Builders of clean-room assembly machines need to push a small tool or tray back and forth in places where a cylinder with its rod out does not fit. They want a rodless pneumatic linear actuator: an air cylinder whose carriage travels along its own body, driven both ways, and which keeps its wear dust out of the room. They buy 3,000 a year.

The unit lies level with its carriage on top. Brackets hold it at both ends with M5 screws on a 27 mm square. The tool plate is bolted on with four M5 screws on 65 x 25 mm, and its load may sit over one 65 mm row of them. Both air ports are G1/8, on one side. The room's extraction line has 8 mm hoses and takes 4 m³/h from each unit. Magnetic switches on the outside must be able to sense the carriage. The unit must stop its load by itself, adjustably, at both ends.

| Need | Target or limit |
|---|---|
| Stroke | at least 100 mm |
| Thrust at the carriage, 6 bar, each way | at least 220 N |
| Highest pressure (relief valve) | 8 bar, with a margin of 3 against yield |
| Load on the carriage | 250 N |
| Moving mass to be stopped | 8 kg at 0.5 m/s |
| Length x width x height, with extraction fittings but without air fittings | 350 x 50 x 80 mm |
| Mass | at most 1.2 kg |
| Temperature | 5 to 60 °C |
| Life | 5 million double strokes |
| Air cleanliness beside it | ISO 14644-1 class 5, extraction on |
| Works cost | at most 160 euros |

The designer's answer:

**What the brief fixes**

At 6 bar, 220 N needs 367 mm² of piston before friction, or 21.6 mm of bore. A 20 mm bore gives only 188 N. I take 25 mm: 491 mm² x 0.6 MPa = 295 N, and 393 N at 8 bar. I design the carriage for 300 N, a fifth over the brief.

**1. No rod, and a slot through the barrel**

A rod cylinder for 100 mm of stroke needs about 160 mm of body, 100 mm of rod and some 75 mm of tool plate. That is 335 mm before it has any guide, and its rod carries grease into the room. A magnet-coupled sleeve has no slot, but it can turn on its tube and needs guide rods. In 50 mm of width, a 27 mm tube leaves 11.5 mm a side for magnets, sleeve and rod together.

So the piston reaches its carriage through a slot. From each end to the carriage's middle I need 22 mm of cap, 1.5 of flange, 18 of spigot, 1.5 of bumper and 58 of half piston: 101 mm. With 110 mm of stroke the length is 312 mm.

**2. Two steel bands close the slot, and suction works between them**

The inner band holds the pressure; the outer one keeps dust in. Both stand still, clamped at their ends. Guide shoes lead one down and the other up between the piston seals, where there is no pressure. Two magnetic strips in the barrel draw them to their seats.

The inner band is 6 x 0.2 mm. The slot is 6.2 mm wide for the guide shoes but narrows to 4.2 mm at its foot. There the band sees 0.75 x 0.8 x (4.2/0.2)² = 265 MPa at 8 bar; a wider band across 6.2 mm would see 577. The tightest bends are 39 mm for the 0.1 mm outer band and 63 mm for the inner one, so the strains are 0.13% and 0.16%. Hard-rolled 301 strip stays elastic at that and is magnetic.

An elbow at each end sucks through a 5 mm hole in the outer band. The inner band's clamp covers part of that hole and leaves about 10 mm² open when it is set 1 mm inward. Air then leaks inward at the other gaps. The elbows' arms lie flat over the caps, which keeps the height down.

**3. The barrel carries the pressure as an open C**

With no tie across the slot, the wall under the bore bends. It is 5.4 mm thick: 0.8 x 25 x 15.2 N·mm per mm, over 5.4²/6, plus 3.7 MPa of pull, gives 66 MPa. 6063-T6 yields at 170 MPa, a margin of only 2.6, so the barrel is of the yoke's alloy, 6061-T6: its 240 MPa over 66 gives 3.6. The floor may come out as thin as 4.9 mm, where the same sum gives 79 MPa and a margin of 3.0. Drawn at 5.1 mm it would leave the extruder only 0.2 mm for that; at 5.4 it leaves 0.5. The caps and spigots relieve only the ends, and the sum leaves out the bore's curvature, which adds stress at its surface, so the thinnest floor may fall short of 3. Aluminium is settled by mass: the barrel weighs about half a kilogram, and in steel it would weigh about 1.5.

**4. The bore guides the carriage**

A ball rail beside the 41 mm caps would have 9 mm of room, and the carriage of a 7 mm miniature rail is 17 mm wide. It would also cost too much. Instead, two acetal guide rings bear in the bore, some 83 mm apart. The worse loaded ring takes 150 N of weight, plus 393 x 33.5 / 83.5 = 158 N because the thrust leaves at the top plate, and 300 x 12.5 / 16 / 2 = 117 N sideways from a load over one row: about 330 N together. Its three lands then see 330 / (24.8 x 7.2) = 1.8 MPa. Their 24.8 mm diameter leaves 0.2 mm of play, of which heating from 20 to 60 °C takes about 0.09.

Acetal shoes on the yoke's neck run in the slot and stop roll. To save honing the barrel, lands and shoes are made in grades and picked to suit the extrusions.

The neck is 3.4 mm thick and 40 mm long, less two 4 mm holes. With 300 N over one row of load holes it bends with 300 x 12.5 / (32 x 3.4²/6) = 61 MPa, plus 3 of direct load. The yoke is 6061-T6, which yields at 240.

**5. Trapped air stops the load**

For the last 17 mm a seal in the piston's nose runs on a hollow spigot and shuts the main way out. The air leaves past a needle that turns two turns each way. The cushion must take 1 J from 8 kg at 0.5 m/s and, at 8 bar, 393 N x 17 mm = 6.7 J from the driving air. Over 17 mm and about 440 mm² that is a mean of 10 bar. I expect a peak near 13 bar, to be tested. A 1.5 mm rubber bumper takes the last contact, and the carriage stops 2 mm short of the vacuum block.

**6. The ends are both joint and mounting**

Each cap has four screws with a female M5 in the head, so the machine's brackets use the same 27 mm square and the cylinder stays shut. The narrowest main air passage is 4.8 mm, at the spigot's tip.

**Making 3,000 a year**

- Barrel and yoke: extruded, then milled, tapped and anodised. A web keeps the bore round until the slot is milled. The bore's mouths have 20 degree lead-ins for the seals.
- End caps, 6,000 a year: die-cast A380, with draft and cored pockets; the seal faces, passages, threads and drain holes are machined. Milling them from bar would waste metal and time.
- Guide rings, shoes and end wipers (acetal) and spigots (PPS-GF40): moulded. Ring lands are turned; spigots part along their axis, so no split line crosses a seal seat.
- Piston and cushion seals: pressed NBR, parted at the lips' ends.
- Bands: slit strip, pierced and parted; the inner one's edges are ground to lie on the bore.
- Cap screws: headed, rolled, drilled and tapped.
- Needles and retainers: turned brass. Magnet slug and spacer: parted from bar.
- Vacuum blocks, end pieces, inner band clamps and nuts: cut from bar, with corners a cutter can reach.
- Top plate: laser-cut. Side walls and outer band clamps: punched. Bumpers and gaskets: die-cut.
- Trim strips and side wipers: extruded, one even section. Wiper springs: coiled.
- Bought: O-rings, small screws, magnet, magnetic strips, elbows and sealing rings.

**Assembly**

1. Slide the magnetic and trim strips into the barrel.
2. Build the piston: magnet, slug, spacer, shoes, guide rings, all seals but the leading piston seal, side wipers.
3. Push it in with the inner band threaded through; fit the leading seal when its ring comes out at the far end.
4. Fit O-ring, bumper and nut to each spigot. Hold the band by its hole while the spigot goes in, then clamp it.
5. Fit the needles, their retainers and the O-rings to the caps and screw the caps on.
6. Lay the outer band over the yoke, clamp one end, draw it straight and clamp the other.
7. Add end wipers, springs, end pieces, side walls and top plate.
8. Fit gaskets, vacuum blocks and elbows. Test leakage, travel, cushions and suction.

**Check against the brief**

- Stroke: met, 110 mm against at least 100.
- Thrust: to be tested; 295 N before friction, about 250 N expected, equal both ways.
- Margin of 3 at 8 bar: not shown yet. The hand sum gives the barrel 3.6, but a bare 3.0 with its floor at its thinnest. That section needs a full stress calculation before release, then a test; if it falls short, the floor must be thicker. At the cushion's 13 bar the same sum gives only 2.2, or 1.9 at the thinnest, over a short length next to the closed ends. The buyer must be asked whether the 3 applies there too; if so, the floor must grow or the peak come down.
- Load 250 N: met for strength. With 300 N over one row the neck has 64 MPa by the sum, and I expect up to about 83 at the yoke's corners, against 240; the guide rings see 1.8 MPa. Wear is to be tested.
- Stopping 8 kg: to be tested.
- Size: met, 312 x 43.3 x 70 mm against 350 x 50 x 80, with a needle fully open.
- Mass: met, about 1.0 kg by my sum of the pieces, against 1.2. I specify 1,000 g, as they don't come down to the 850 g I had aimed at.
- Interfaces (M5 on 27 mm square and on 65 x 25 mm, both G1/8 ports on one side, 8 mm hoses): met.
- Magnetic sensing, extraction flow, temperature, life and cleanliness: to be tested.
- Cost: not costed, so the 160 euros isn't shown; prices of the pieces and assembly time must be added up before release. Extrusion, casting, moulding, the unhoned bore and the absence of a rail serve it.

**Weak spots still open**

- The carriage can roll by perhaps half a degree each way, so fine guiding needs the machine's own rail; I have yet to ask the buyer whether that suits.
- The magnetic strips' pull on the inner band before pressure arrives is unproven, and so is the bands' path over the whole stroke. Both need a trial; if a band doesn't seat, the strips must be stronger.
- The inner band clamp has only 0.6 mm of wall beside its screw head; if that doesn't survive milling, the screw needs a smaller head.
- The elbows stand 15.6 mm above the carriage, so a tool plate that overhangs its ends must be raised; the plate's length is a question for the buyer.

design.py (build123d, millimetres) builds the pieces and their assembly, and ends with product, the parts list, where each made piece names the folder of its shop programs. Its other words: bodies: what moves as one, the first standing still; joins: how the copies of a body hold; joints: a tree, each at 0 in the pose drawn; holds_by: the pair that keeps a setting, or hand, or load; stops: copies that meet at the end of a range; order: each copy with the way it comes from, and how far; show: about six seconds of the product at work; stands: false if it is held, hung or bolted down; mounted: what a wall, door or bench holds; bends: pressed aside as the other moves; in_place: wound, tied or threaded where it sits; carries: the load of its use; yearly: how many are made in a year; spec: the ratings, loads, sizes and flows of such a product. Part 1 of 2:

FILE: design.py
"""Rodless band cylinder, clean-room version. y runs along the bore; z is measured from the bore's axis."""
from math import radians, sqrt, tan

from build123d import *


BORE, STROKE = 25, 110
HOME = 101  # end face to the carriage's middle, at the end of the stroke
LENGTH = STROKE + 2 * HOME
G18, G18_PITCH, G18_CORE = 9.73, 0.907, 8.8  # ISO 228 G1/8 ports
CLEAR = {2.5: 2.9, 3: 3.4, 4: 4.5, 5: 5.5}  # ISO 273 clearance holes
PITCH = {2.5: 0.45, 3: 0.5, 4: 0.7, 5: 0.8}  # ISO 261 coarse threads
CORE = {d: round(d - pitch, 2) for d, pitch in PITCH.items()}  # tap drills
PLAY = 0.1
SINK = {3: 6.8, 4: 9}  # countersinks for ISO 10642 heads

# End cap; y from its outer face
CAP, CAP_T, CAP_R, CAP_EDGE = 41, 22, 7, 0.6
CAP_DRAFT = 1  # the sides lean for the die
BOLT_PITCH, BOLT_SEAT, BOLT_RECESS = 27, 4, 10.5
BOLT_HOLE, BOLT_CORE = 7.1, 8  # the cored screw holes widen inward
PORT_Y, PORT_Z, SPOT_D, SPOT_X = 9, 3, 16, 19.6
PORT_THREAD, PORT_END, AXIAL_D, AXIAL_END = 9, -2, 5.6, 3  # air passage
DRAIN_D, DRAIN_Y = 3, (10, 17.5)  # on top and below; they drain the cored pockets
CAP_INSIDE, CAP_HUB, POCKET_R, POCKET_DRAFT = 18, 10.2, 1.1, 1.5
POCKETS = [  # cored from the inner face, 2 clear of the air passages: outline, angles, floor
    ([(3, -5.9), (3, -12.5), (7, -12.5), (12.5, -6.4)], (0,), 7.5),
    ([(7, -6.1), (CAP_INSIDE, -7.5), (CAP_INSIDE, 7.5), (7, 6.1)], (180, 270), 3),
    ([(10, -6.4), (CAP_INSIDE, -7.5), (CAP_INSIDE, 7.5), (10, 6.4)], (90,), 3),
    ([(6, 2.4), (CAP_INSIDE, 2.4), (CAP_INSIDE, 7.9), (6, 5.6)], (0,), 16.2)]
CAP_RINGS, RING_CORD, GROOVE_DEPTH = (7, 15), 1.5, 1.15  # face O-rings
CAP_GROOVES = ((3.5, 5.35), (6, 9.1))  # radii; the outer one is also the cushion's ring channel
BLEED_R, BLEED_D, BLEED_END = 6.8, 1.5, 0.6  # cushion bypass between the O-rings

# Cap screw; the machine's bracket is screwed into its head, on M5 x 27 square. y from the head's face
HEAD_D, HEAD_EDGE, KEY, KEY_DEPTH = 9.5, 0.4, 5.1, 3
SLEEVE_D, SLEEVE_END, SLEEVE_CONE, MOUNT_THREAD, BOLT_TIP = 6.8, 15.5, 2, 12, 31.5
BOLT_BLANK, BOLT_RUN_OUT = 5 - 0.65 * PITCH[5], SLEEVE_END + SLEEVE_CONE + PITCH[5]

# Cushion needle; along x from the bore's axis
NEEDLE_Y, NEEDLE_Z, STEM_D = 17.5, -2.2, 3
SEAT_X, THREAD_X, GLAND_X, MOUTH_X = 4, 7.2, 11.4, 17
GLAND_D, COLLAR_L, NEEDLE_GROOVE, NEEDLE_ROOT = 4.2, 2.6, 1.4, 2.6
RETAINER_D, RETAINER_PITCH, RETAINER_THREAD, RETAINER_ID = 5.5, 0.5, 2, STEM_D + 0.2  # ISO 261 M5.5 x 0.5
RETAINER_X, RETAINER_NOSE, LEAD_IN = 16.6, 4.8, 30  # its nose seats on the cone that leads the O-ring in
RETAINER_L, MOUTH_D, MOUTH_THREAD = CAP / 2 - RETAINER_X, RETAINER_D - RETAINER_PITCH, MOUTH_X + 1.5 * RETAINER_PITCH
NEEDLE_TRAVEL, NEEDLE_PITCH = 1, PITCH[3]  # each way from the setting
TIP_D, SHANK_D, CONE_L, SHANK_END, RELIEF = 0.7, 2, 2.6, 8.5, 1.1
NEEDLE_TIP = SEAT_X + NEEDLE_TRAVEL - CONE_L * (BLEED_D - TIP_D) / (SHANK_D - TIP_D)
COLLAR_END = RETAINER_X - NEEDLE_TRAVEL
NEEDLE_RING, NEEDLE_END = COLLAR_END - COLLAR_L / 2, CAP / 2 + 0.5
DRIVER_SLOT, DRIVER_DEPTH, RETAINER_SLOT = 1, 1, 0.6
COLLAR_D, RELIEF_D = GLAND_D - 0.1, 2.2

# Barrel
FLANGE_T = 1.5
BARREL_Y = CAP_T + FLANGE_T
BARREL_L = LENGTH - 2 * BARREL_Y
TOP, TOP_W, LOBE_R, SHOULDER = 18.5, 31, 4.5, (17.2, 16)
RIB_TIP, RIB_ROOT = (20, 9.8), (16.3, 8.4)  # dovetails for switches
TRIM_MOUTH, TRIM_FLOOR = 5.5, (17.9, 6.2)  # leaves 5.4 of wall under the bore; it may come out at 4.9
SLOT, SLOT_FOOT, LEDGE, OUTER_SEAT = 6.2, 4.2, 13.3, 18.3  # the slot narrows to two ledges over the inner band
RAW_SLOT, WEB_TOP = 5.6, 14.2
HEAT_PLAY = 1.2  # plastic strips grow so much more than the barrel at 80 C
STRIP_W, STRIP_H, STRIP_X, STRIP_Z, STRIP_PLAY = 4, 3, 6.6, 14.8, 0.2  # magnetic strips
BOLT_THREAD, BORE_LEAD, SEAL_LEAD_IN = 9.2, 26.5, 20  # the bore's mouths lead the seals in, to ISO 3601-2, and are deburred

# Bands of hard-rolled, and so magnetic, strip; drawn as the carriage bends them
OUTER_W, OUTER_T = 16, 0.1
INNER_W, INNER_T, BEVEL, BAND_CORNER = 6, 0.2, 1.1, 1.5  # it lies on the round bore by its ground edges
FLAT = sqrt(BORE**2 - INNER_W**2) / 2  # the inner band's underside
WAVE, FOOT, OUTER_LIFT, INNER_LIFT = 47.5, 0.25, 7.4, -4.5  # half a wave's length, its foot's share, and the heights
BAND_Y, OUTER_PIN, INNER_PIN, SUCTION_Y, SUCTION_D = 24.5, 27.5, 32, 36, 5
CLAMP_W, CLAMP_Y, CLAMP_L, CLAMP_RECESS, CLAMP_SEAT = 6, 25, 10, 4.8, 15.2
NUT_W, NUT_L, NUT_T, NUT_PLAY = 5.6, 7, 3, 0.3
ADJUST, NUT_DROP = 1, 0.6  # a slack nut slides so far each way to set the band, and lies so far under it
POCKET_W, POCKET_L, POCKET_FLOOR = NUT_W + NUT_PLAY, NUT_L + 2 * ADJUST, FLAT - NUT_T - NUT_DROP
KEEPER_W, KEEPER_L, KEEPER_T, KEEPER_R = 12, 5, 1, 1.5

# Cushion spigot
DRAFT = 0.6
SPIGOT_FACE, SPIGOT_FLOOR, SPIGOT_TIP, SPIGOT_LEAD = 41.5, 25.5, 64, 2.5
SPIGOT_D, SPIGOT_TAPER, SPIGOT_ROOM, SPIGOT_ROOM_FLAT = 8.4, 0.35, 8.3, 7
STATIC_GROOVE, STATIC_GAP, STATIC_CORD = 3.4, 2.15, 2.5  # the O-ring's step, which the bumper closes
STATIC_LEAD, STATIC_EDGE = 1.2, 0.3  # the step's lead-in and its rounded edges, to ISO 3601-2
STATIC_Y = SPIGOT_FACE - STATIC_GROOVE / 2
BUMPER_D, BUMPER_HOLE, BUMPER_T, BUMPER_NOTCH, NOTCH_R, NOTCH_CORNER = 23, 7.4, 1.5, 5, 7, 0.5

# Vacuum block and elbow
BLOCK_L, BLOCK_H, BLOCK_FOOT, BLOCK_SCREW = 18, 8, 3, (12.5, 37.7)
RECESS_W, RECESS_L, RECESS_R = 7, 6.5, 2.5
HOOD_W, HOOD_L, HOOD_H, HOOD_R = 14, 15, 3, 1.6  # room for the band's clamp
GASKET_W, GASKET_T, GASKET_R, GASKET_ROOM = 20, 1, 0.5, 0.65  # closed-cell foam round the hood, in a rebate
BLOCK_THREAD = 8
ELBOW_Y = CAP_T + 0.5 + BLOCK_L / 2
WASHER_D, WASHER_T = 15, 3
ELBOW_HEX, ELBOW_HEX_H, ELBOW_D, ELBOW_H, ELBOW_REACH, ELBOW_BORE, ELBOW_STUD = 14, 4, 9, 12, 21, 5, 7.5

# Carriage; y from its middle
CARRIAGE_L, CARRIAGE_W, UNDER, DECK = 117, 35, 19.3, 31.5
PLATE_T, WALL_T, END_T = 2, 1, 2.5
WALL_R = 0.5  # corners for the blanking punch
YOKE_L = CARRIAGE_L - 2 * END_T
LOAD_PITCH = (25, 65)
TOP_SCREW_Y, SIDE_SCREW_Y, SIDE_SCREW_Z, END_SCREW_X, END_SCREW_Z = 51.5, 43, 26, 13, 27.5
LOAD_THREAD, SIDE_THREAD, END_THREAD, TOP_SCREW_HOLE, TOP_SINK = 8, 6, 6.5, 6.2, 5.2
RAIL_GAP, FLOOR_TOP, YOKE_R, YOKE_FILLET = 17, 23, 4.5, 1
NECK, NECK_END, NECK_TOP, NECK_R = 3.4, 20, 19, 0.7
TUBE_R, TUBE_CUT, TUBE_END, TUBE_CORE, TUBE_BORE = 11.7, 8.2, 36, 11.6, 12.2  # extruded, then reamed
TUNNEL_W, TUNNEL_FLOOR, TUNNEL_TOP, TUNNEL_R, TUNNEL_SLIT = 6.8, 7, 9.3, 1, 2.4  # for the inner band
LIP_X, LIP_W, LIP_BACK, LIP_H, LIP_TIP = 11, 2, 2.8, 1.2, 0.5  # side wipers, in dovetails
TONGUE_W, TONGUE_R, TONGUE_END, TONGUE_UNDER, CUP_BORE, CUP_TOP = 12.4, 2.2, 46, 21.5, 8.5, 26
PAD_W, PAD_L, PAD_T, SPRING_D, SPRING_WIRE, SPRING_L, SPRING_FREE = 15, 8.6, 2, 6, 0.45, 6, 9.5  # end wipers
SHOE_NOSE, SHOE_LEG, SHOE_Z, SHOE_H, SHOE_CATCH, SHOE_HOLE = 26, 1, 16, 4.6, 4, 4
SHOE_W, SADDLE_END = SLOT - PLAY, 15
SHOE_GAP = NECK  # between the legs: moulded in four grades of 0.1 to suit the extruded neck; the nominal size is drawn
BARB, CATCH_PLAY = 0.6, 0.5

# Piston; y from its middle
LAND_D = 24.8  # lands are turned in grades of 0.1 to suit the extruded bore, with room to grow at 80 C; the middle one is drawn
NOSE = HOME - SPIGOT_FACE - BUMPER_T
NOSE_R, MOUTH_R, MOUTH_FLOOR, LUG_T, LUG_Z, WINDOW_W = 11, 7, 53.5, 1.2, 5.8, 8.4
SEAL_FRONT, SEAL_BACK, SEAL_ROOT, SEAL_L = 52, 47.5, 8.5, 4
SEAL_HEEL, LIP_T, LIP_GRIP, SQUEEZE = 1.6, 0.8, 0.3, 0.4
LAND_W, LAND_GAP, FLANK = 2.7, 1.7, 0.15
PLUG_D, PLUG_END, GUIDE_W = TUBE_BORE + 0.04, 21, INNER_W + 0.3  # the plug is a light press fit
WELL_R, WELL_FLOOR_R, WELL_END = 5, 4, 23.5  # room for the spigot
ARM_X, ARM_R, ARM_W, ARM_END, CATCH_Y, CATCH_HOLE = 4.5, 6, 6, 7, 10, 5
MAGNET_D, MAGNET_T, SLUG_EDGE = 12, 4, 0.3
SLUG_L = ARM_END - MAGNET_T / 2 - PLAY
CUSHION_L = NOSE - LUG_T - MOUTH_FLOOR - PLAY

LOW = (Align.CENTER, Align.CENTER, Align.MIN)
HIGH = (Align.CENTER, Align.CENTER, Align.MAX)


def across(y):
    """The cross section at y, facing -y."""
    return Plane.XZ.offset(-y)


def both(half):
    """A closed outline from its right half."""
    return half + [(-x, z) for x, z in reversed(half)]


def flatted(radius, flat):
    """A circle with a flat on top, where the inner band lies."""
    with BuildSketch(mode=Mode.PRIVATE) as shape:
        Circle(radius)
        with Locations((0, flat + radius)):
            Rectangle(2 * radius, 2 * radius, mode=Mode.SUBTRACT)
    return shape.sketch


def turned(profile, axis=Axis.Y):
    """A body of revolution from (radius, length) points."""
    with BuildPart(mode=Mode.PRIVATE) as body:
        with BuildSketch(Plane.XY if axis == Axis.Y else Plane.XZ):
            Polygon(*profile, align=None)
        revolve(axis=axis)
    return body.part


def drilled(d, thread):
    """The depth of the tap drill under a blind thread."""
    return thread + 2 * PITCH[d]


def barrel_outline():
    with BuildSketch(mode=Mode.PRIVATE) as outline:
        Rectangle(2 * RIB_ROOT[0], 2 * RIB_ROOT[0])
        with GridLocations(BOLT_PITCH, BOLT_PITCH, 2, 2):
            Circle(LOBE_R)
        Polygon(*both([SHOULDER, (TOP_W / 2, TOP)]), align=None)
        rib = [RIB_ROOT, RIB_TIP, (RIB_TIP[0], TRIM_MOUTH), TRIM_FLOOR]
        with PolarLocations(0, 3, start_angle=180, angular_range=270):
            Polygon(*[(x, -z) for x, z in rib], *reversed(rib), align=None)
        fillet([v for v in outline.vertices() if max(abs(v.X), abs(v.Y)) > RIB_TIP[0] - PLAY], 0.4)
    return outline.sketch


def barrel_section():
    """As extruded: a web holds the bore round until the slot is milled."""
    with BuildSketch(mode=Mode.PRIVATE) as section:
        add(barrel_outline())
        Circle(BORE / 2, mode=Mode.SUBTRACT)
        recess = OUTER_W / 2 + 2 * PLAY
        Polygon(*both([(RAW_SLOT / 2, WEB_TOP), (RAW_SLOT / 2, OUTER_SEAT), (recess, OUTER_SEAT), (recess, TOP)]), align=None, mode=Mode.SUBTRACT)
        with Locations((STRIP_X, STRIP_Z), (-STRIP_X, STRIP_Z)):
            RectangleRounded(STRIP_W + 2 * STRIP_PLAY, STRIP_H + 2 * STRIP_PLAY, 0.4, mode=Mode.SUBTRACT)
        with Locations((0, -BOLT_PITCH / 2)), GridLocations(BOLT_PITCH, 0, 2, 1):  # the upper lobes stay solid for the block screws
            Circle(CORE[5] / 2, mode=Mode.SUBTRACT)
    return section.sketch


def make_barrel():
    with BuildPart() as barrel:
        with BuildSketch(across(0)):
            add(barrel_section())
        extrude(amount=BARREL_L / 2, both=True)
        for width, floor in (SLOT, LEDGE), (SLOT_FOOT, 0):
            with Locations((0, 0, floor)):
                Box(width, BARREL_L, TOP, align=LOW, mode=Mode.SUBTRACT)
        with Locations(across(-BARREL_L / 2), -across(BARREL_L / 2)):
            CounterSinkHole(BORE / 2 - 1, BORE_LEAD / 2, 2, 2 * SEAL_LEAD_IN)
            with GridLocations(BOLT_PITCH, BOLT_PITCH, 2, 2):
                Hole(5 / 2, BOLT_THREAD)
                Hole(CORE[5] / 2, drilled(5, BOLT_THREAD))
        with Locations((0, 0, TOP)), GridLocations(2 * BLOCK_SCREW[0], LENGTH - 2 * BLOCK_SCREW[1], 2, 2):
            Hole(3 / 2, BLOCK_THREAD)
            Hole(CORE[3] / 2, drilled(3, BLOCK_THREAD))
    return barrel.part


def make_magnetic_strip():
    with BuildPart() as strip:
        with BuildSketch(across(0)):
            RectangleRounded(STRIP_W, STRIP_H, 0.3)
        extrude(amount=(BARREL_L - HEAT_PLAY) / 2, both=True)
    return strip.part


TRIM = [(TRIM_FLOOR[0], PLAY - TRIM_FLOOR[1]), (RIB_TIP[0], PLAY - TRIM_MOUTH),
        (RIB_TIP[0], TRIM_MOUTH - PLAY), (TRIM_FLOOR[0], TRIM_FLOOR[1] - PLAY)]
TRIM_L = LENGTH - 2 * CAP_T - HEAT_PLAY


def make_trim_strip():
    with BuildPart() as strip:
        with BuildSketch(across(0)):
            Polygon(*TRIM, align=None)
        extrude(amount=TRIM_L / 2, both=True)
    return strip.part


def wave_radii(lift):
    """The radii of a band's foot and crest."""
    total = (WAVE**2 + lift**2) / (2 * abs(lift))
    return FOOT * total, (1 - FOOT) * total


def wave(lift, y):
    """How far a band stands off its seat at y from the carriage's middle."""
    foot, crest = wave_radii(lift)
    if abs(y) < (1 - FOOT) * WAVE:
        return lift - lift / abs(lift) * (crest - sqrt(crest**2 - y**2))
    return lift / abs(lift) * (foot - sqrt(foot**2 - max(WAVE - abs(y), 0)**2))


def band(width, thickness, under, lift, bevel=0):
    level = under + thickness / 2
    with BuildPart(mode=Mode.PRIVATE) as strip:
        with BuildLine(Plane.YZ) as path:
            run = Line((BAND_Y, level), (HOME - WAVE, level))
            for y in (FOOT - 1) * WAVE, (1 - FOOT) * WAVE, WAVE:
                run = TangentArc(run @ 1, (HOME + y, level + wave(lift, y)), tangent=run % 1)
            Line(run @ 1, (LENGTH - BAND_Y, level))
        with BuildSketch(across(BAND_Y)):
            Polygon(*both([(width / 2, under), (width / 2 - bevel, under + thickness)]), align=None)
        sweep(path=path.wire())
    return strip.part


INNER_BAND = (INNER_W, INNER_T, FLAT, INNER_LIFT)
OUTER_BAND = (OUTER_W, OUTER_T, OUTER_SEAT, OUTER_LIFT)


def make_inner_band():
    """Its corners are rounded, so that the spigot's O-ring slips under them."""
    with BuildPart() as strip:
        add(band(*INNER_BAND, BEVEL))
        with BuildSketch():
            for end, way in (BAND_Y, 1), (LENGTH - BAND_Y, -1):
                with Locations((0, end)):
                    Rectangle(2 * INNER_W, 2 * BAND_CORNER)
                with Locations((0, end + way * INNER_W)):
                    RectangleRounded(INNER_W, 2 * INNER_W, BAND_CORNER, mode=Mode.SUBTRACT)
            with Locations((0, INNER_PIN), (0, LENGTH - INNER_PIN)):
                Circle(CLEAR[2.5] / 2)
        extrude(amount=TOP, mode=Mode.SUBTRACT)
    return strip.part


def make_outer_band():
    """A notch at each end lets it slide under its clamp, admits the key to the inner band's screw and ends in the suction hole."""
    with BuildPart() as strip:
        add(band(*OUTER_BAND))
        with BuildSketch():
            with Locations((0, BAND_Y), (0, LENGTH - BAND_Y)):
                Rectangle(CLEAR[2.5], 2 * (SUCTION_Y - BAND_Y))
            with Locations((0, SUCTION_Y), (0, LENGTH - SUCTION_Y)):
                Circle(SUCTION_D / 2)
        extrude(amount=DECK, mode=Mode.SUBTRACT)
    return strip.part


def cap_casting():
    with BuildPart() as cap:
        with BuildSketch(across(CAP_T)):
            RectangleRounded(CAP, CAP, CAP_R)
        extrude(amount=CAP_T, taper=CAP_DRAFT)
        chamfer(cap.faces().sort_by(Axis.Y)[0].edges(), CAP_EDGE)
        with Locations(across(BOLT_SEAT)), GridLocations(BOLT_PITCH, BOLT_PITCH, 2, 2):
            Cone(BOLT_RECESS / 2 - 0.3, BOLT_RECESS / 2, BOLT_SEAT, align=LOW, mode=Mode.SUBTRACT)
            Cone(BOLT_CORE / 2, BOLT_HOLE / 2, CAP_T - BOLT_SEAT, align=HIGH, mode=Mode.SUBTRACT)
        for outline, angles, floor in POCKETS:
            with BuildSketch(across(CAP_T)) as pockets:
                for angle in angles:
                    Polygon(*outline, align=None, rotation=angle)
                Circle(CAP_HUB, mode=Mode.SUBTRACT)
                fillet(pockets.vertices(), POCKET_R)
            extrude(amount=CAP_T - floor, taper=POCKET_DRAFT, mode=Mode.SUBTRACT)
            fillet([edge for edge in cap.edges(Select.LAST) if abs(edge.center().Y - floor) < 0.01], 0.5)
    return cap.part


LINK_X = sqrt(BLEED_R**2 - NEEDLE_Z**2)


def mouth_cone(d):
    """The x at which the gland's lead-in is d across."""
    return MOUTH_X - (MOUTH_D - d) / 2 / tan(radians(LEAD_IN))


def make_end_cap():
    with BuildPart() as cap:
        add(cap_casting())
        with Locations(-across(CAP_T)):
            Hole(AXIAL_D / 2, CAP_T - AXIAL_END)
        for inner, outer in CAP_GROOVES:
            with BuildSketch(across(CAP_T)):
                Circle(outer)
                Circle(inner, mode=Mode.SUBTRACT)
            extrude(amount=GROOVE_DEPTH, mode=Mode.SUBTRACT)
        with Locations(across(CAP_T)), Locations((LINK_X, NEEDLE_Z)):
            Hole(BLEED_D / 2, CAP_T - NEEDLE_Y)
        port = [(SPOT_D, SPOT_X), (G18, SPOT_X - PORT_THREAD), (G18_CORE, PORT_END)]
        needle = [(RETAINER_D, MOUTH_THREAD), (GLAND_D, GLAND_X), (3, THREAD_X), (CORE[3], SEAT_X), (BLEED_D, BLEED_END)]
        for at, steps in ((PORT_Y, PORT_Z), port), ((NEEDLE_Y, NEEDLE_Z), needle):
            with Locations(Plane.YZ.offset(CAP / 2)), Locations(at):
                for d, floor in steps:
                    Hole(d / 2, CAP / 2 - floor)
        with Locations(Plane.YZ), Locations((NEEDLE_Y, NEEDLE_Z)):
            add(turned([(0, mouth_cone(0)), (MOUTH_D / 2, MOUTH_X), (MOUTH_D / 2, CAP / 2), (0, CAP / 2)], Axis.Z), mode=Mode.SUBTRACT)
        with Locations(*[(0, y, side * CAP / 2) for y in DRAIN_Y for side in (1, -1)]):
            Hole(DRAIN_D / 2, CAP / 2 - CAP_INSIDE + 1)
    return cap.part


def make_cap_screw():
    """Along z, tip down. A mounting screw passes through the key's socket into the sleeve."""
    head, sleeve, blank = HEAD_D / 2, SLEEVE_D / 2, BOLT_BLANK / 2
    outline = [(0, 0), (head - HEAD_EDGE, 0), (head, HEAD_EDGE), (head, BOLT_SEAT), (sleeve, BOLT_SEAT), (sleeve, SLEEVE_END),
               (blank, SLEEVE_END + SLEEVE_CONE), (blank, BOLT_RUN_OUT), (5 / 2, BOLT_RUN_OUT), (5 / 2, BOLT_TIP), (0, BOLT_TIP)]
    with BuildPart() as screw:
        add(turned([(r, -y) for r, y in outline], Axis.Z))
        with BuildSketch():
            RegularPolygon(KEY / 2, 6, major_radius=False)
        extrude(amount=-KEY_DEPTH, mode=Mode.SUBTRACT)
        Hole(5 / 2, MOUNT_THREAD)
        Hole(CORE[5] / 2, drilled(5, MOUNT_THREAD))
    return screw.part

def make_needle():
    collar, r = COLLAR_END - COLLAR_L, COLLAR_D / 2
    front, back = NEEDLE_RING - NEEDLE_GROOVE / 2, NEEDLE_RING + NEEDLE_GROOVE / 2
    with BuildPart() as needle:
        add(turned([(0, NEEDLE_TIP), (TIP_D / 2, NEEDLE_TIP), (SHANK_D / 2, NEEDLE_TIP + CONE_L),
                    (SHANK_D / 2, SHANK_END), (1.5, SHANK_END + 0.5), (1.5, collar - RELIEF), (RELIEF_D / 2, collar - RELIEF),
                    (RELIEF_D / 2, collar), (r, collar), (r, front), (NEEDLE_ROOT / 2, front), (NEEDLE_ROOT / 2, back), (r, back),
                    (r, COLLAR_END), (STEM_D / 2, COLLAR_END), (STEM_D / 2, NEEDLE_END), (0, NEEDLE_END)], Axis.Z))
        with Locations((0, 0, NEEDLE_END)):
            Box(STEM_D, DRIVER_SLOT, DRIVER_DEPTH, align=HIGH, mode=Mode.SUBTRACT)
    return needle.part


RETAINER_FACE = MOUTH_D - 2 * (MOUTH_X - RETAINER_X) * tan(radians(LEAD_IN))
RETAINER_OUTLINE = [(RETAINER_FACE / 2, 0), (RETAINER_NOSE / 2, mouth_cone(RETAINER_NOSE) - RETAINER_X),
                    (RETAINER_NOSE / 2, RETAINER_L - RETAINER_THREAD - 0.35), (RETAINER_D / 2, RETAINER_L - RETAINER_THREAD)]


def make_needle_retainer():
    """A slotted ring, screwed home with thread locker; the needle opens up to it."""
    with BuildPart() as ring:
        add(turned([(0, 0), *RETAINER_OUTLINE, (RETAINER_D / 2, RETAINER_L), (0, RETAINER_L)], Axis.Z))
        Hole(RETAINER_ID / 2)
        with Locations((0, 0, RETAINER_L)):
            Box(RETAINER_D + 1, DRIVER_SLOT, RETAINER_SLOT, align=HIGH, mode=Mode.SUBTRACT)
    return ring.part


def make_spigot():
    """Air comes through the tube; air that the cushion traps leaves by the offset hole."""
    with BuildPart() as spigot:
        with BuildSketch(across(BARREL_Y)):
            add(barrel_outline())
            with GridLocations(BOLT_PITCH, BOLT_PITCH, 2, 2):
                Circle(CLEAR[5] / 2, mode=Mode.SUBTRACT)
        extrude(amount=FLANGE_T)
        with BuildSketch(across(BARREL_Y)):
            add(flatted(BORE / 2 - PLAY, FLAT - PLAY))
        extrude(amount=SPIGOT_FACE - BARREL_Y, dir=(0, 1, 0), taper=DRAFT)
        with BuildSketch(across(SPIGOT_FACE)):
            add(flatted(SPIGOT_ROOM, SPIGOT_ROOM_FLAT))
        extrude(amount=SPIGOT_FACE - SPIGOT_FLOOR, taper=DRAFT, mode=Mode.SUBTRACT)
        r = SPIGOT_D / 2
        add(turned([(0, SPIGOT_FLOOR), (r, SPIGOT_FLOOR), (r - SPIGOT_TAPER, SPIGOT_TIP - SPIGOT_LEAD),
                    (r - 1, SPIGOT_TIP), (0, SPIGOT_TIP)]))
        add(turned([(0, CAP_T), (AXIAL_D / 2, CAP_T), (AXIAL_D / 2 - 0.4, SPIGOT_TIP), (0, SPIGOT_TIP)]), mode=Mode.SUBTRACT)
        with BuildSketch(across(SPIGOT_FACE)):
            Circle(BORE / 2)
            Circle(BORE / 2 - STATIC_GAP, mode=Mode.SUBTRACT)
        extrude(amount=STATIC_GROOVE, mode=Mode.SUBTRACT)
        seat = spigot.faces(Select.LAST).filter_by(GeomType.CYLINDER)[0]
        chamfer(seat.edges().sort_by(Axis.Y)[-1], STATIC_LEAD, angle=SEAL_LEAD_IN, reference=seat)
        fillet(spigot.edges(Select.LAST).filter_by(GeomType.CIRCLE), STATIC_EDGE)
        with Locations((0, INNER_PIN, POCKET_FLOOR)):
            Box(POCKET_W, POCKET_L, BORE, align=LOW, mode=Mode.SUBTRACT)
        with Locations(across(CAP_T)), Locations((0, -BLEED_R)):
            Hole(BLEED_D / 2, SPIGOT_FLOOR - CAP_T)
    return spigot.part


def make_bumper():
    with BuildPart() as bumper:
        with BuildSketch():
            Circle(BUMPER_D / 2)
            Circle(BUMPER_HOLE / 2, mode=Mode.SUBTRACT)
            with Locations((0, NOTCH_R + BUMPER_NOTCH)):
                RectangleRounded(BUMPER_NOTCH, 2 * BUMPER_NOTCH, NOTCH_CORNER, mode=Mode.SUBTRACT)
        extrude(amount=BUMPER_T)
    return bumper.part


def make_clamp_nut():
    with BuildPart() as nut:
        Box(NUT_W, NUT_L, NUT_T, align=HIGH)
        Hole(2.5 / 2)
    return nut.part


def make_inner_clamp():
    """It stands on the slot's ledges; its screw draws the nut up, which pinches the inner band against the barrel."""
    with BuildPart() as clamp:
        with Locations((0, CLAMP_Y + CLAMP_L / 2, LEDGE)):
            Box(CLAMP_W, CLAMP_L, OUTER_SEAT - LEDGE, align=LOW)
        with Locations((0, INNER_PIN, OUTER_SEAT)):
            CounterBoreHole(CLEAR[2.5] / 2, CLAMP_RECESS / 2, OUTER_SEAT - CLAMP_SEAT)
        with Locations((0, OUTER_PIN, OUTER_SEAT)):
            Hole(2.5 / 2)
    return clamp.part


def make_outer_clamp():
    with BuildPart() as clamp:
        with BuildSketch():
            RectangleRounded(KEEPER_W, KEEPER_L, KEEPER_R)
            Circle(CLEAR[2.5] / 2, mode=Mode.SUBTRACT)
        extrude(amount=KEEPER_T)
    return clamp.part


def make_vacuum_block():
    """It leads the suction over the band's clamp to a hole in the outer band."""
    with BuildPart() as block:
        Box(TOP_W, BLOCK_L, BLOCK_H, align=LOW)
        with BuildSketch(Plane.XY.offset(BLOCK_FOOT)), Locations((TOP_W / 2, BLOCK_L / 2), (-TOP_W / 2, BLOCK_L / 2)):
            RectangleRounded(2 * RECESS_W, 2 * RECESS_L, RECESS_R)
        extrude(amount=BLOCK_H, mode=Mode.SUBTRACT)
        with BuildSketch():
            RectangleRounded(HOOD_W, HOOD_L, HOOD_R)
        extrude(amount=HOOD_H, mode=Mode.SUBTRACT)
        Box(GASKET_W + 2 * PLAY, BLOCK_L, GASKET_ROOM, align=LOW, mode=Mode.SUBTRACT)
        Hole(G18 / 2)
        with Locations((0, BLOCK_SCREW[1] - ELBOW_Y)), GridLocations(2 * BLOCK_SCREW[0], 0, 2, 1):
            Hole(CLEAR[3] / 2)
    return block.part


def make_block_gasket():
    with BuildPart() as gasket:
        with BuildSketch():
            RectangleRounded(GASKET_W, BLOCK_L, GASKET_R)
            RectangleRounded(HOOD_W, HOOD_L, HOOD_R, mode=Mode.SUBTRACT)
        extrude(amount=GASKET_T)
    return gasket.part


def make_elbow():
    corner, nut, nut_end = ELBOW_HEX / 2 + 0.6, 7.5, 18
    with BuildPart() as elbow:
        Cylinder(G18 / 2, ELBOW_STUD, align=HIGH)
        Cylinder(ELBOW_D / 2, ELBOW_H, align=LOW)
        arm = Plane.XZ.shift_origin((0, 0, ELBOW_H))
        for plane in Plane.XY, arm.offset(nut):
            with BuildSketch(plane):
                RegularPolygon(ELBOW_HEX / 2, 6, major_radius=False, rotation=30)
                Circle(corner, mode=Mode.INTERSECT)
            extrude(amount=ELBOW_HEX_H)
        with Locations(arm):
            Sphere(ELBOW_D / 2 + 0.05, rotation=(0, 90, 0))
            Cylinder(ELBOW_D / 2 - 0.2, nut, align=LOW)
            add(turned([(0, nut), (6.9, nut), (6.9, nut_end - 1), (5.9, nut_end), (4.2, nut_end), (4.2, nut_end - 3),
                        (3.2, nut_end - 3), (3.2, ELBOW_REACH), (0, ELBOW_REACH)], Axis.Z))
        with BuildSketch(Plane.YZ), Locations((-0.5, ELBOW_H - 0.5)):
            RectangleRounded(5.5, 7, 1.5)
        extrude(amount=ELBOW_D / 2 + 1, both=True)
        with Locations(arm):
            Cylinder(ELBOW_BORE / 2, ELBOW_REACH, align=LOW, mode=Mode.SUBTRACT)
        with Locations((0, 0, -ELBOW_STUD)):
            Cylinder(ELBOW_BORE / 2 + 0.2, ELBOW_STUD + ELBOW_H + ELBOW_BORE / 2 + 0.2, align=LOW, mode=Mode.SUBTRACT)
    return elbow.part


LIP_SEAT = [(LIP_X - LIP_W / 2, UNDER), (LIP_X - LIP_BACK / 2, UNDER + LIP_H),
            (LIP_X + LIP_BACK / 2, UNDER + LIP_H), (LIP_X + LIP_W / 2, UNDER)]


def yoke_section():
    with BuildSketch(mode=Mode.PRIVATE) as section:
        Circle(TUBE_R)
        side, rail = CARRIAGE_W / 2, RAIL_GAP / 2
        Polygon(*both([(NECK / 2, 0), (NECK / 2, NECK_TOP), (rail, UNDER), *LIP_SEAT, (side, UNDER), (side, DECK),
                       (rail, DECK), (rail, FLOOR_TOP)]), align=None)
        fillet([v for v in section.vertices() if abs(abs(v.X) - NECK / 2) < PLAY], NECK_R)
        Circle(TUBE_CORE / 2, mode=Mode.SUBTRACT)
        with Locations((0, (TUNNEL_FLOOR + TUNNEL_TOP) / 2)):
            RectangleRounded(TUNNEL_W, TUNNEL_TOP - TUNNEL_FLOOR, TUNNEL_R, mode=Mode.SUBTRACT)
        with Locations((0, TUNNEL_FLOOR)):
            Rectangle(TUNNEL_SLIT, 4, mode=Mode.SUBTRACT)
    return section.sketch


def make_yoke():
    """The inner band runs through the tube, the outer band over the floor between the rails."""
    with BuildPart() as yoke:
        with BuildSketch(across(0)):
            add(yoke_section())
        extrude(amount=YOKE_L / 2, both=True)
        with BuildPart(mode=Mode.SUBTRACT) as rooms:
            with BuildSketch(Plane.XY.offset(TUBE_CUT)), GridLocations(0, 2 * NECK_END + YOKE_L, 1, 2):
                RectangleRounded(RAIL_GAP, YOKE_L, YOKE_R)
            extrude(amount=DECK)
            fillet(rooms.edges().group_by(Axis.Z)[0], YOKE_FILLET)
        with GridLocations(0, 2 * TUBE_END + YOKE_L, 1, 2):
            Box(BORE, YOKE_L, BORE, mode=Mode.SUBTRACT)
        with Locations(across(0)):
            Hole(TUBE_BORE / 2)
        with Locations((0, 0, DECK)), GridLocations(*LOAD_PITCH, 2, 2):
            Hole(5 / 2, LOAD_THREAD)
            Hole(CORE[5] / 2, drilled(5, LOAD_THREAD))
        for y, z, d in (CATCH_Y, 0, CATCH_HOLE), (SHOE_CATCH, SHOE_Z, SHOE_HOLE):
            with Locations(Plane.YZ), Locations((y, z), (-y, z)):
                Hole(d / 2, BORE)
        for side in 1, -1:
            with Locations(Plane.YZ.offset(side * CARRIAGE_W / 2)), Locations((SIDE_SCREW_Y, SIDE_SCREW_Z), (-SIDE_SCREW_Y, SIDE_SCREW_Z)):
                Hole(4 / 2, SIDE_THREAD)
                Hole(CORE[4] / 2, drilled(4, SIDE_THREAD))
            with Locations(across(side * YOKE_L / 2)), Locations((END_SCREW_X, END_SCREW_Z), (-END_SCREW_X, END_SCREW_Z)):
                Hole(3 / 2, END_THREAD)
                Hole(CORE[3] / 2, drilled(3, END_THREAD))
    return yoke.part


def barb(face, rise, y, z, d):
    """A square snap catch on a face at x, d across its corners; its ramp runs out toward -y."""
    half = d / sqrt(8)
    with BuildPart(mode=Mode.PRIVATE) as catch:
        with BuildSketch(Plane.XY.offset(z)):
            Polygon((face - rise, y - half), (face - rise, y + half), (face + rise, y + half), (face + rise, y + half / 2),
                    (face, y - half), align=None)
        extrude(amount=half, both=True)
    return catch.part


def band_line(level, lift, start, end):
    """Three points of an arc of a band's wave."""
    return [(y, level + wave(lift, y)) for y in (start, (start + end) / 2, end)]


def make_guide_ring(stock=0):
    """The moulding has stock on its lands and on the piston seal's seat."""
    r, root = LAND_D / 2 + stock, SEAL_ROOT + stock
    lands = []  # three bearing lands, with grease grooves between them
    for k in range(3):
        front = SEAL_BACK - k * (LAND_W + LAND_GAP)
        lands += [(root if k == 0 else SEAL_ROOT, front), (r, front - FLANK), (r, front - LAND_W + FLANK), (SEAL_ROOT, front - LAND_W)]
    with BuildPart() as ring:
        add(turned([(0, ARM_END), (ARM_R, ARM_END), (ARM_R, PLUG_END), (PLUG_D / 2, PLUG_END + 1), (PLUG_D / 2, TUBE_END), *reversed(lands),
                    (root, SEAL_FRONT), (NOSE_R, SEAL_FRONT + FLANK), (NOSE_R, NOSE - 1), (NOSE_R - 0.5, NOSE), (MOUTH_R, NOSE),
                    (MOUTH_R, MOUTH_FLOOR), (WELL_R, MOUTH_FLOOR), (WELL_FLOOR_R, WELL_END), (0, WELL_END)]))
        with BuildSketch(Plane.YZ):  # the channel that centres the inner band and lays it back
            with BuildLine():
                ramp = ThreePointArc(*band_line(FLAT - PLAY, INNER_LIFT, (1 - FOOT) * WAVE, WAVE))
                Polyline(ramp @ 1, (WAVE, BORE), ((1 - FOOT) * WAVE, BORE), ramp @ 0)
            make_face()
        extrude(amount=GUIDE_W / 2, both=True, mode=Mode.SUBTRACT)
        with BuildSketch(across(PLUG_END)):  # two snap arms are left of the plug
            Circle(r)
            with GridLocations(2 * ARM_X + r, 0, 2, 1):
                Rectangle(r, ARM_W, mode=Mode.SUBTRACT)
        extrude(amount=PLUG_END - ARM_END, mode=Mode.SUBTRACT)
        for side in 1, -1:
            add(barb(side * (ARM_R - 0.4), side * (BARB + 0.4), CATCH_Y, 0, CATCH_HOLE - CATCH_PLAY))
        with BuildSketch(across(NOSE)):  # lugs over the cushion seal, each with a window behind it
            Circle(MOUTH_R + 1)
            Rectangle(BORE, 2 * LUG_Z, mode=Mode.SUBTRACT)
        extrude(amount=LUG_T)
        with Locations((0, (NOSE - LUG_T + MOUTH_FLOOR) / 2)):
            Box(WINDOW_W, NOSE - LUG_T - MOUTH_FLOOR, BORE, mode=Mode.SUBTRACT)
    return ring.part


def lip_ring(y, offsets, radii):
    """A ring from y to the lips: outside, the bore's shape at two offsets; inside, a cone of two radii."""
    with BuildPart(mode=Mode.PRIVATE) as ring:
        for level, offset in zip((y, SEAL_L), offsets):
            with BuildSketch(across(level)):
                add(flatted(BORE / 2 + offset, FLAT + offset))
        loft()
        add(turned([(0, y), (radii[0], y), (radii[1], SEAL_L), (0, SEAL_L)]), mode=Mode.SUBTRACT)
    return ring.part


def piston_seal_hollow():
    return lip_ring(SEAL_HEEL, (-1.1, SQUEEZE - LIP_T), (SEAL_ROOT + 1.1, SEAL_ROOT - LIP_GRIP + LIP_T))


def make_piston_seal():
    with BuildPart() as seal:
        add(lip_ring(0, (-PLAY, SQUEEZE), (SEAL_ROOT, SEAL_ROOT - LIP_GRIP)))
        add(piston_seal_hollow(), mode=Mode.SUBTRACT)
    return seal.part


CUSHION_LIP = SPIGOT_D / 2 - SPIGOT_TAPER - LIP_GRIP
CUSHION_HOLLOW = [(WELL_R, SEAL_HEEL), (LUG_Z - 0.3, SEAL_HEEL), (LUG_Z - 0.2, CUSHION_L), (CUSHION_LIP + LIP_T, CUSHION_L)]


def make_cushion_seal():
    """Trapped air presses the lip on to the spigot; air that comes in lifts it."""
    r = MOUTH_R + LIP_GRIP
    with BuildPart() as seal:
        add(turned([(WELL_R - 0.5, 0), (r - 0.4, 0), (r, 0.8), (r, CUSHION_L), (CUSHION_LIP, CUSHION_L)]))
        add(turned(CUSHION_HOLLOW), mode=Mode.SUBTRACT)
    return seal.part


def make_guide_shoe():
    """Its nose parts the bands and its saddle rests on the yoke's floor; its legs hug the neck and stop the carriage from rolling."""
    with BuildPart() as shoe:
        with BuildSketch(Plane.YZ):
            with BuildLine():
                over = ThreePointArc(*band_line(OUTER_SEAT, OUTER_LIFT, SADDLE_END, SHOE_NOSE))
                under = ThreePointArc(*band_line(FLAT + INNER_T, INNER_LIFT, NECK_END + FLANK, SHOE_NOSE))
                Line(over @ 1, under @ 1)
                Polyline(over @ 0, (SADDLE_END, FLOOR_TOP), (NECK_END, FLOOR_TOP), under @ 0)
            make_face()
        extrude(amount=SHOE_W / 2, both=True)
        fillet(shoe.edges().filter_by(Axis.X).group_by(Axis.Y)[-1], 2)
        leg_t = (SHOE_W - SHOE_GAP) / 2
        with Locations((0, SHOE_NOSE, SHOE_Z - SHOE_H / 2)), GridLocations(SHOE_GAP + leg_t, 0, 2, 1):  # a blade between the ledges
            Box(leg_t, BORE, BORE, align=HIGH, mode=Mode.SUBTRACT)
        with Locations((0, (SHOE_LEG + NECK_END) / 2, SHOE_Z)), GridLocations(SHOE_GAP + leg_t, 0, 2, 1):
            Box(leg_t, NECK_END - SHOE_LEG, BORE, align=LOW, mode=Mode.SUBTRACT)
            with Locations((0, FLANK / 2)):
                Box(leg_t, NECK_END + FLANK - SHOE_LEG, SHOE_H)
        with Locations((0, (NECK_END + SHOE_NOSE) / 2, SHOE_Z)):
            Box(2.2, 2.2, BORE, align=LOW, mode=Mode.SUBTRACT)
        for side in 1, -1:
            add(barb(side * SHOE_GAP / 2, -side * BARB, SHOE_CATCH, SHOE_Z, SHOE_HOLE - CATCH_PLAY))
    return shoe.part


def make_slug():
    with BuildPart() as slug:
        Cylinder(MAGNET_D / 2, SLUG_L, align=LOW)
        chamfer(slug.edges().filter_by(GeomType.CIRCLE), SLUG_EDGE)
    return slug.part


# A thin lip leans outward and bends on the barrel's top; the foot slides loosely into its dovetail
LIP_FOOT = [(x + (PLAY if x < LIP_X else -PLAY), z) for x, z in LIP_SEAT]
LIP = [(LIP_X + LIP_W / 2, TOP - LIP_GRIP), (LIP_X + LIP_W / 2 + LIP_TIP, TOP - LIP_GRIP), (LIP_X, UNDER), *reversed(LIP_FOOT)]
LIP_L = YOKE_L - 0.4


def make_side_wiper():
    with BuildPart() as wiper:
        with BuildSketch(across(0)):
            Polygon(*LIP, align=None)
        extrude(amount=LIP_L / 2, both=True)
    return wiper.part


CUP_FLOOR = CUP_TOP - SPRING_L


def make_end_wiper():
    under = OUTER_SEAT + OUTER_T
    with BuildPart() as wiper:
        with Locations((0, 0, under)):
            Box(PAD_W, PAD_L, PAD_T, align=LOW)
        chamfer(wiper.edges().filter_by(Axis.X).group_by(Axis.Z)[0], 0.4)
        outer, inner, top = CUP_BORE / 2 - PLAY, SPRING_D / 2 + PLAY, CUP_TOP - 1
        add(turned([(0, under + PAD_T), (outer, under + PAD_T), (outer - 0.05, top), (0, top)], Axis.Z))
        add(turned([(0, CUP_FLOOR), (inner, CUP_FLOOR), (inner + 0.05, top), (0, top)], Axis.Z), mode=Mode.SUBTRACT)
    return wiper.part


END_HALF = [(TONGUE_W / 2, TONGUE_END), (TONGUE_W / 2, YOKE_L / 2), (CARRIAGE_W / 2, YOKE_L / 2), (CARRIAGE_W / 2, CARRIAGE_L / 2)]

def make_end_piece():
    with BuildPart() as end:
        with BuildSketch(Plane.XY.offset(UNDER)) as plan:
            Polygon(*both(END_HALF), align=None)
            fillet([v for v in plan.vertices() if abs(v.X) < RAIL_GAP / 2], TONGUE_R)
        extrude(amount=DECK - UNDER)
        with Locations((0, YOKE_L / 2, TONGUE_UNDER)):
            Box(CARRIAGE_W, YOKE_L, DECK, align=(Align.CENTER, Align.MAX, Align.MAX), mode=Mode.SUBTRACT)
        with Locations((0, TOP_SCREW_Y, DECK)):
            CounterSinkHole(4 / 2, TOP_SINK / 2, counter_sink_angle=90)
        with Locations((0, TOP_SCREW_Y, CUP_TOP)):
            Cylinder(CUP_BORE / 2, CUP_TOP - TONGUE_UNDER, align=HIGH, mode=Mode.SUBTRACT)
        with Locations(Plane((0, CARRIAGE_L / 2, END_SCREW_Z), (1, 0, 0), (0, 1, 0))), GridLocations(2 * END_SCREW_X, 0, 2, 1):
            CounterSinkHole(CLEAR[3] / 2, SINK[3] / 2, END_T, 90)
    return end.part


def make_top_plate():
    with BuildPart() as plate:
        Box(CARRIAGE_W, CARRIAGE_L, PLATE_T, align=HIGH)
        with GridLocations(*LOAD_PITCH, 2, 2):
            Hole(CLEAR[5] / 2)
        with GridLocations(0, 2 * TOP_SCREW_Y, 1, 2):
            CounterSinkHole(TOP_SCREW_HOLE / 2, SINK[4] / 2, counter_sink_angle=90)
    return plate.part


def make_side_wall():
    with BuildPart() as wall:
        with BuildSketch(Plane.YZ):
            with Locations((0, (UNDER + DECK) / 2)):
                RectangleRounded(YOKE_L, DECK - UNDER, WALL_R)
            with Locations((SIDE_SCREW_Y, SIDE_SCREW_Z), (-SIDE_SCREW_Y, SIDE_SCREW_Z)):
                Circle(CLEAR[4] / 2, mode=Mode.SUBTRACT)
        extrude(amount=WALL_T)
    return wall.part


def make_ring(outer, inner, height):
    with BuildPart() as ring:
        Cylinder(outer / 2, height, align=LOW)
        if inner:
            Hole(inner / 2)
    return ring.part


def make_wiper_spring():
    return make_ring(SPRING_D, SPRING_D - 2 * SPRING_WIRE, SPRING_L)


def make_o_ring(bore, cord):
    with BuildPart() as ring:
        Torus((bore + cord) / 2, cord / 2)
    return ring.part


def make_screw(d, length, head, key):
    """head: (radius, z) points from the shank to the top; key: the socket across flats."""
    top = head[-1][1]
    with BuildPart() as screw:
        add(turned([(0, -length), (0.38 * d, -length), (d / 2, 0.12 * d - length), *head, (0, top)], Axis.Z))
        with BuildSketch(Plane.XY.offset(top)):
            RegularPolygon(key / 2, 6, major_radius=False)
        extrude(amount=-0.45 * d, mode=Mode.SUBTRACT)
    return screw.part


def make_socket_screw(d, length, head_d, head_h, key):
    return make_screw(d, length, [(d / 2, 0), (head_d / 2, 0), (head_d / 2, 0.9 * head_h), (head_d / 2 - 0.1 * head_h, head_h)], key)


def make_sunk_screw(d, length, key):
    return make_screw(d, length, [(d / 2, -0.62 * d), (1.12 * d, 0)], key)


AXIS = CAP / 2
CUSHION = SPIGOT_TIP - SPIGOT_LEAD - (HOME - NOSE + LUG_T)
if __name__ == "__main__":
    base = Pos(0, 0, AXIS)
    middle, carriage = base * Pos(0, LENGTH / 2), base * Pos(0, HOME)
    half_turn, along_y, along_x = Rot(0, 0, 180), Rot(-90, 0, 0), Rot(0, 90, 0)
    ends = [base, base * Pos(0, LENGTH) * half_turn]
    caps = [base, base * Pos(0, LENGTH) * Rot(180, 0, 0)]
    needles = [cap * Pos(0, NEEDLE_Y, NEEDLE_Z) * along_x for cap in caps]
    noses = [carriage * half_turn, carriage]
    sides = (1, -1)

    def copies(piece, places, *spots):
        return [place * spot * piece for place in places for spot in spots or [Pos()]]

    bolts = [Pos(x * BOLT_PITCH / 2, 0, z * BOLT_PITCH / 2) * Rot(90, 0, 30) for x in sides for z in sides]
    cap_ring = Pos(0, CAP_T - GROOVE_DEPTH / 2) * along_y
    button_head = [(1.25, 0), (2.35, 0), (2.35, 0.25), (2.1, 0.65), (1.1, 1.4)]
    assembly = Compound(children=[
        middle * make_barrel(),  # Barrel-1
        *copies(make_magnetic_strip(), [middle], *[Pos(s * STRIP_X, 0, STRIP_Z) for s in sides]),  # Magnetic strip
        *copies(make_trim_strip(), [middle, middle * half_turn]),  # Trim strip
        base * make_inner_band(),  # Inner band-1
        base * make_outer_band(),  # Outer band-1
        *copies(make_end_cap(), caps),  # End cap
        *copies(make_cap_screw(), caps, *bolts),  # Cap screw
        *copies(make_o_ring(CAP_RINGS[0], RING_CORD), caps, cap_ring),  # Small O-ring
        *copies(make_o_ring(CAP_RINGS[1], RING_CORD), caps, cap_ring),  # Large O-ring
        *copies(make_needle(), needles),  # Cushion needle
        *copies(make_o_ring(2.5, 1), needles, Pos(0, 0, NEEDLE_RING)),  # Needle O-ring
        *copies(make_needle_retainer(), needles, Pos(0, 0, RETAINER_X)),  # Needle retainer
        *copies(make_spigot(), ends),  # Cushion spigot
        *copies(make_o_ring(BORE - STATIC_GAP - STATIC_CORD, STATIC_CORD), ends, Pos(0, STATIC_Y) * along_y),  # Spigot O-ring
        *copies(make_bumper(), ends, Pos(0, SPIGOT_FACE) * along_y),  # Bumper
        *copies(make_clamp_nut(), ends, Pos(0, INNER_PIN, FLAT)),  # Clamp nut
        *copies(make_inner_clamp(), ends),  # Inner band clamp
        *copies(make_socket_screw(2.5, 6, 4.5, 2.5, 2), ends, Pos(0, INNER_PIN, CLAMP_SEAT)),  # Inner band screw
        *copies(make_outer_clamp(), ends, Pos(0, OUTER_PIN, OUTER_SEAT + OUTER_T)),  # Outer band clamp
        *copies(make_screw(2.5, 6, button_head, 1.5), ends, Pos(0, OUTER_PIN, OUTER_SEAT + OUTER_T + KEEPER_T)),  # Outer band screw
        *copies(make_block_gasket(), ends, Pos(0, ELBOW_Y, TOP + GASKET_ROOM - GASKET_T)),  # Block gasket
        *copies(make_vacuum_block(), ends, Pos(0, ELBOW_Y, TOP)),  # Vacuum block
        *copies(make_socket_screw(3, 10, 5.5, 3, 2.5), ends, *[Pos(s * BLOCK_SCREW[0], BLOCK_SCREW[1], TOP + BLOCK_FOOT) for s in sides]),  # Block screw
        *copies(make_ring(WASHER_D, 10, WASHER_T), ends, Pos(0, ELBOW_Y, TOP + BLOCK_H)),  # Sealing ring
        *copies(make_elbow(), ends, Pos(0, ELBOW_Y, TOP + BLOCK_H + WASHER_T)),  # Vacuum elbow
        carriage * make_yoke(),  # Yoke-1
        *copies(make_guide_ring(), noses),  # Guide ring
        *copies(make_piston_seal(), noses, Pos(0, SEAL_BACK)),  # Piston seal
        *copies(make_cushion_seal(), noses, Pos(0, MOUTH_FLOOR)),  # Cushion seal
        *copies(make_guide_shoe(), noses),  # Guide shoe
        carriage * Pos(0, -MAGNET_T / 2) * along_y * make_ring(MAGNET_D, 0, MAGNET_T),  # Sensor magnet-1
        noses[0] * Pos(0, MAGNET_T / 2) * along_y * make_slug(),  # Magnet slug-1
        noses[1] * Pos(0, MAGNET_T / 2) * along_y * make_slug(),  # Magnet spacer-1
        *copies(make_side_wiper(), noses),  # Side wiper
        *copies(make_end_wiper(), noses, Pos(0, TOP_SCREW_Y)),  # End wiper
        *copies(make_wiper_spring(), noses, Pos(0, TOP_SCREW_Y, CUP_FLOOR)),  # Wiper spring
        *copies(make_end_piece(), noses),  # End piece
        *copies(make_sunk_screw(3, 8, 2), noses, *[Pos(s * END_SCREW_X, CARRIAGE_L / 2, END_SCREW_Z) * along_y for s in sides]),  # End screw
        *copies(make_side_wall(), noses, Pos(CARRIAGE_W / 2, 0)),  # Side wall
        *copies(make_socket_screw(4, 6, 7, 2.8, 2.5), noses, *[Pos(CARRIAGE_W / 2 + WALL_T, s * SIDE_SCREW_Y, SIDE_SCREW_Z) * along_x for s in sides]),  # Side screw
        carriage * Pos(0, 0, DECK + PLATE_T) * make_top_plate(),  # Top plate-1
        *copies(make_sunk_screw(4, 8, 2.5), noses, Pos(0, TOP_SCREW_Y, DECK + PLATE_T)),  # Top screw
    ])


def made(name, material, finish, **more):
    return {name: {"folder": name.lower().replace(" ", "_"), "material": material, "finish": finish, **more}}


def thread(d, pitch, start, way, depth, male=False):
    return {"male": male, "d": d, "pitch": pitch, "from": start, "to": [a + depth * b for a, b in zip(start, way)]}


def each(*names, count=2):
    return [f"{name}-{k + 1}" for name in names for k in range(count)]


def put(names, way, travel, **more):
    return {"put": names if isinstance(names, list) else [names], "from": way, "travel": travel, **more}


UP, DOWN, RIGHT, LEFT, NEAR, FAR = [0, 0, 1], [0, 0, -1], [1, 0, 0], [-1, 0, 0], [0, -1, 0], [0, 1, 0]
OUT = {1: NEAR, 2: FAR}
IN = {1: FAR, 2: NEAR}
NEEDLE_AT = {1: [0, NEEDLE_Y, AXIS + NEEDLE_Z], 2: [0, LENGTH - NEEDLE_Y, AXIS - NEEDLE_Z]}
NEEDLE_TURN = 360 * NEEDLE_TRAVEL / NEEDLE_PITCH
ANODISED, STEEL, RUBBER = "anodised aluminium", "stainless steel", "black rubber"

product = {
    "name": "Rodless pneumatic cylinder, clean-room version, 25 mm bore",
    "yearly": 3000,
    "pieces": {
        **made("Barrel", "aluminium 6061-T6", ANODISED, threads=[
            thread(5, PITCH[5], [x * BOLT_PITCH / 2, y * BARREL_L / 2, z * BOLT_PITCH / 2], [0, -y, 0], BOLT_THREAD)
            for x in (1, -1) for y in (1, -1) for z in (1, -1)]),
        **made("Trim strip", "ABS", "#c4c6c8 plastic"),
        **made("Inner band", "stainless spring steel 301", STEEL, flexible=True),
        **made("Outer band", "stainless spring steel 301", STEEL, flexible=True),
        **made("End cap", "aluminium A380", "#b0b2b4 paint", threads=[
            thread(G18, G18_PITCH, [SPOT_X, PORT_Y, PORT_Z], LEFT, PORT_THREAD),
            thread(3, NEEDLE_PITCH, [GLAND_X, NEEDLE_Y, NEEDLE_Z], LEFT, GLAND_X - THREAD_X),
            thread(RETAINER_D, RETAINER_PITCH, [CAP / 2, NEEDLE_Y, NEEDLE_Z], LEFT, CAP / 2 - MOUTH_THREAD)]),
        **made("Cap screw", "stainless steel 304", STEEL, threads=[
            thread(5, PITCH[5], [0, 0, -BOLT_TIP], UP, BOLT_TIP - BOLT_RUN_OUT, True),
            thread(5, PITCH[5], [0, 0, -KEY_DEPTH], DOWN, MOUNT_THREAD - KEY_DEPTH)]),
        **made("Cushion needle", "brass C360", "brass", threads=[thread(3, NEEDLE_PITCH, [0, 0, SHANK_END], UP, COLLAR_END - COLLAR_L - RELIEF - SHANK_END, True)]),
        **made("Needle retainer", "brass C360", "brass", threads=[thread(RETAINER_D, RETAINER_PITCH, [0, 0, RETAINER_L], DOWN, RETAINER_THREAD, True)]),
        **made("Cushion spigot", "PPS-GF40", "dark grey plastic"),
        **made("Bumper", "rubber NBR", RUBBER),
        **made("Clamp nut", "stainless steel 303", STEEL),
        **made("Inner band clamp", "stainless steel 303", STEEL),
        **made("Outer band clamp", "stainless steel 304", STEEL),
        **made("Block gasket", "foam", "black foam"),
        **made("Vacuum block", "aluminium 6061-T6", ANODISED),
        **made("Yoke", "aluminium 6061-T6", ANODISED),
        **made("Guide ring", "acetal (POM)", "white plastic"),
        **made("Piston seal", "rubber NBR", RUBBER),
        **made("Cushion seal", "rubber NBR", RUBBER),
        **made("Guide shoe", "acetal (POM)", "white plastic"),
        **made("Magnet slug", "free-cutting steel 11SMnPb30", "zinc steel"),
        **made("Magnet spacer", "aluminium 6061-T6", "aluminium"),
        **made("Side wiper", "TPE", "black plastic"),
        **made("End wiper", "acetal (POM)", "black plastic"),
        **made("Wiper spring", "stainless steel 304", STEEL),
        **made("End piece", "aluminium 6061-T6", ANODISED),
        **made("Side wall", "aluminium 5052-H32", ANODISED),
        **made("Top plate", "aluminium 5052-H32", ANODISED),
        "Magnetic strip": {"bought": "bonded ferrite magnetic strip 4 x 3", "material": "ferrite", "finish": "dark brown plastic", "grams": 11},
        "Sensor magnet": {"bought": "MAGNET 12x4"},
        "Small O-ring": {"bought": "ORING 7x1.5", "material": "rubber NBR"},
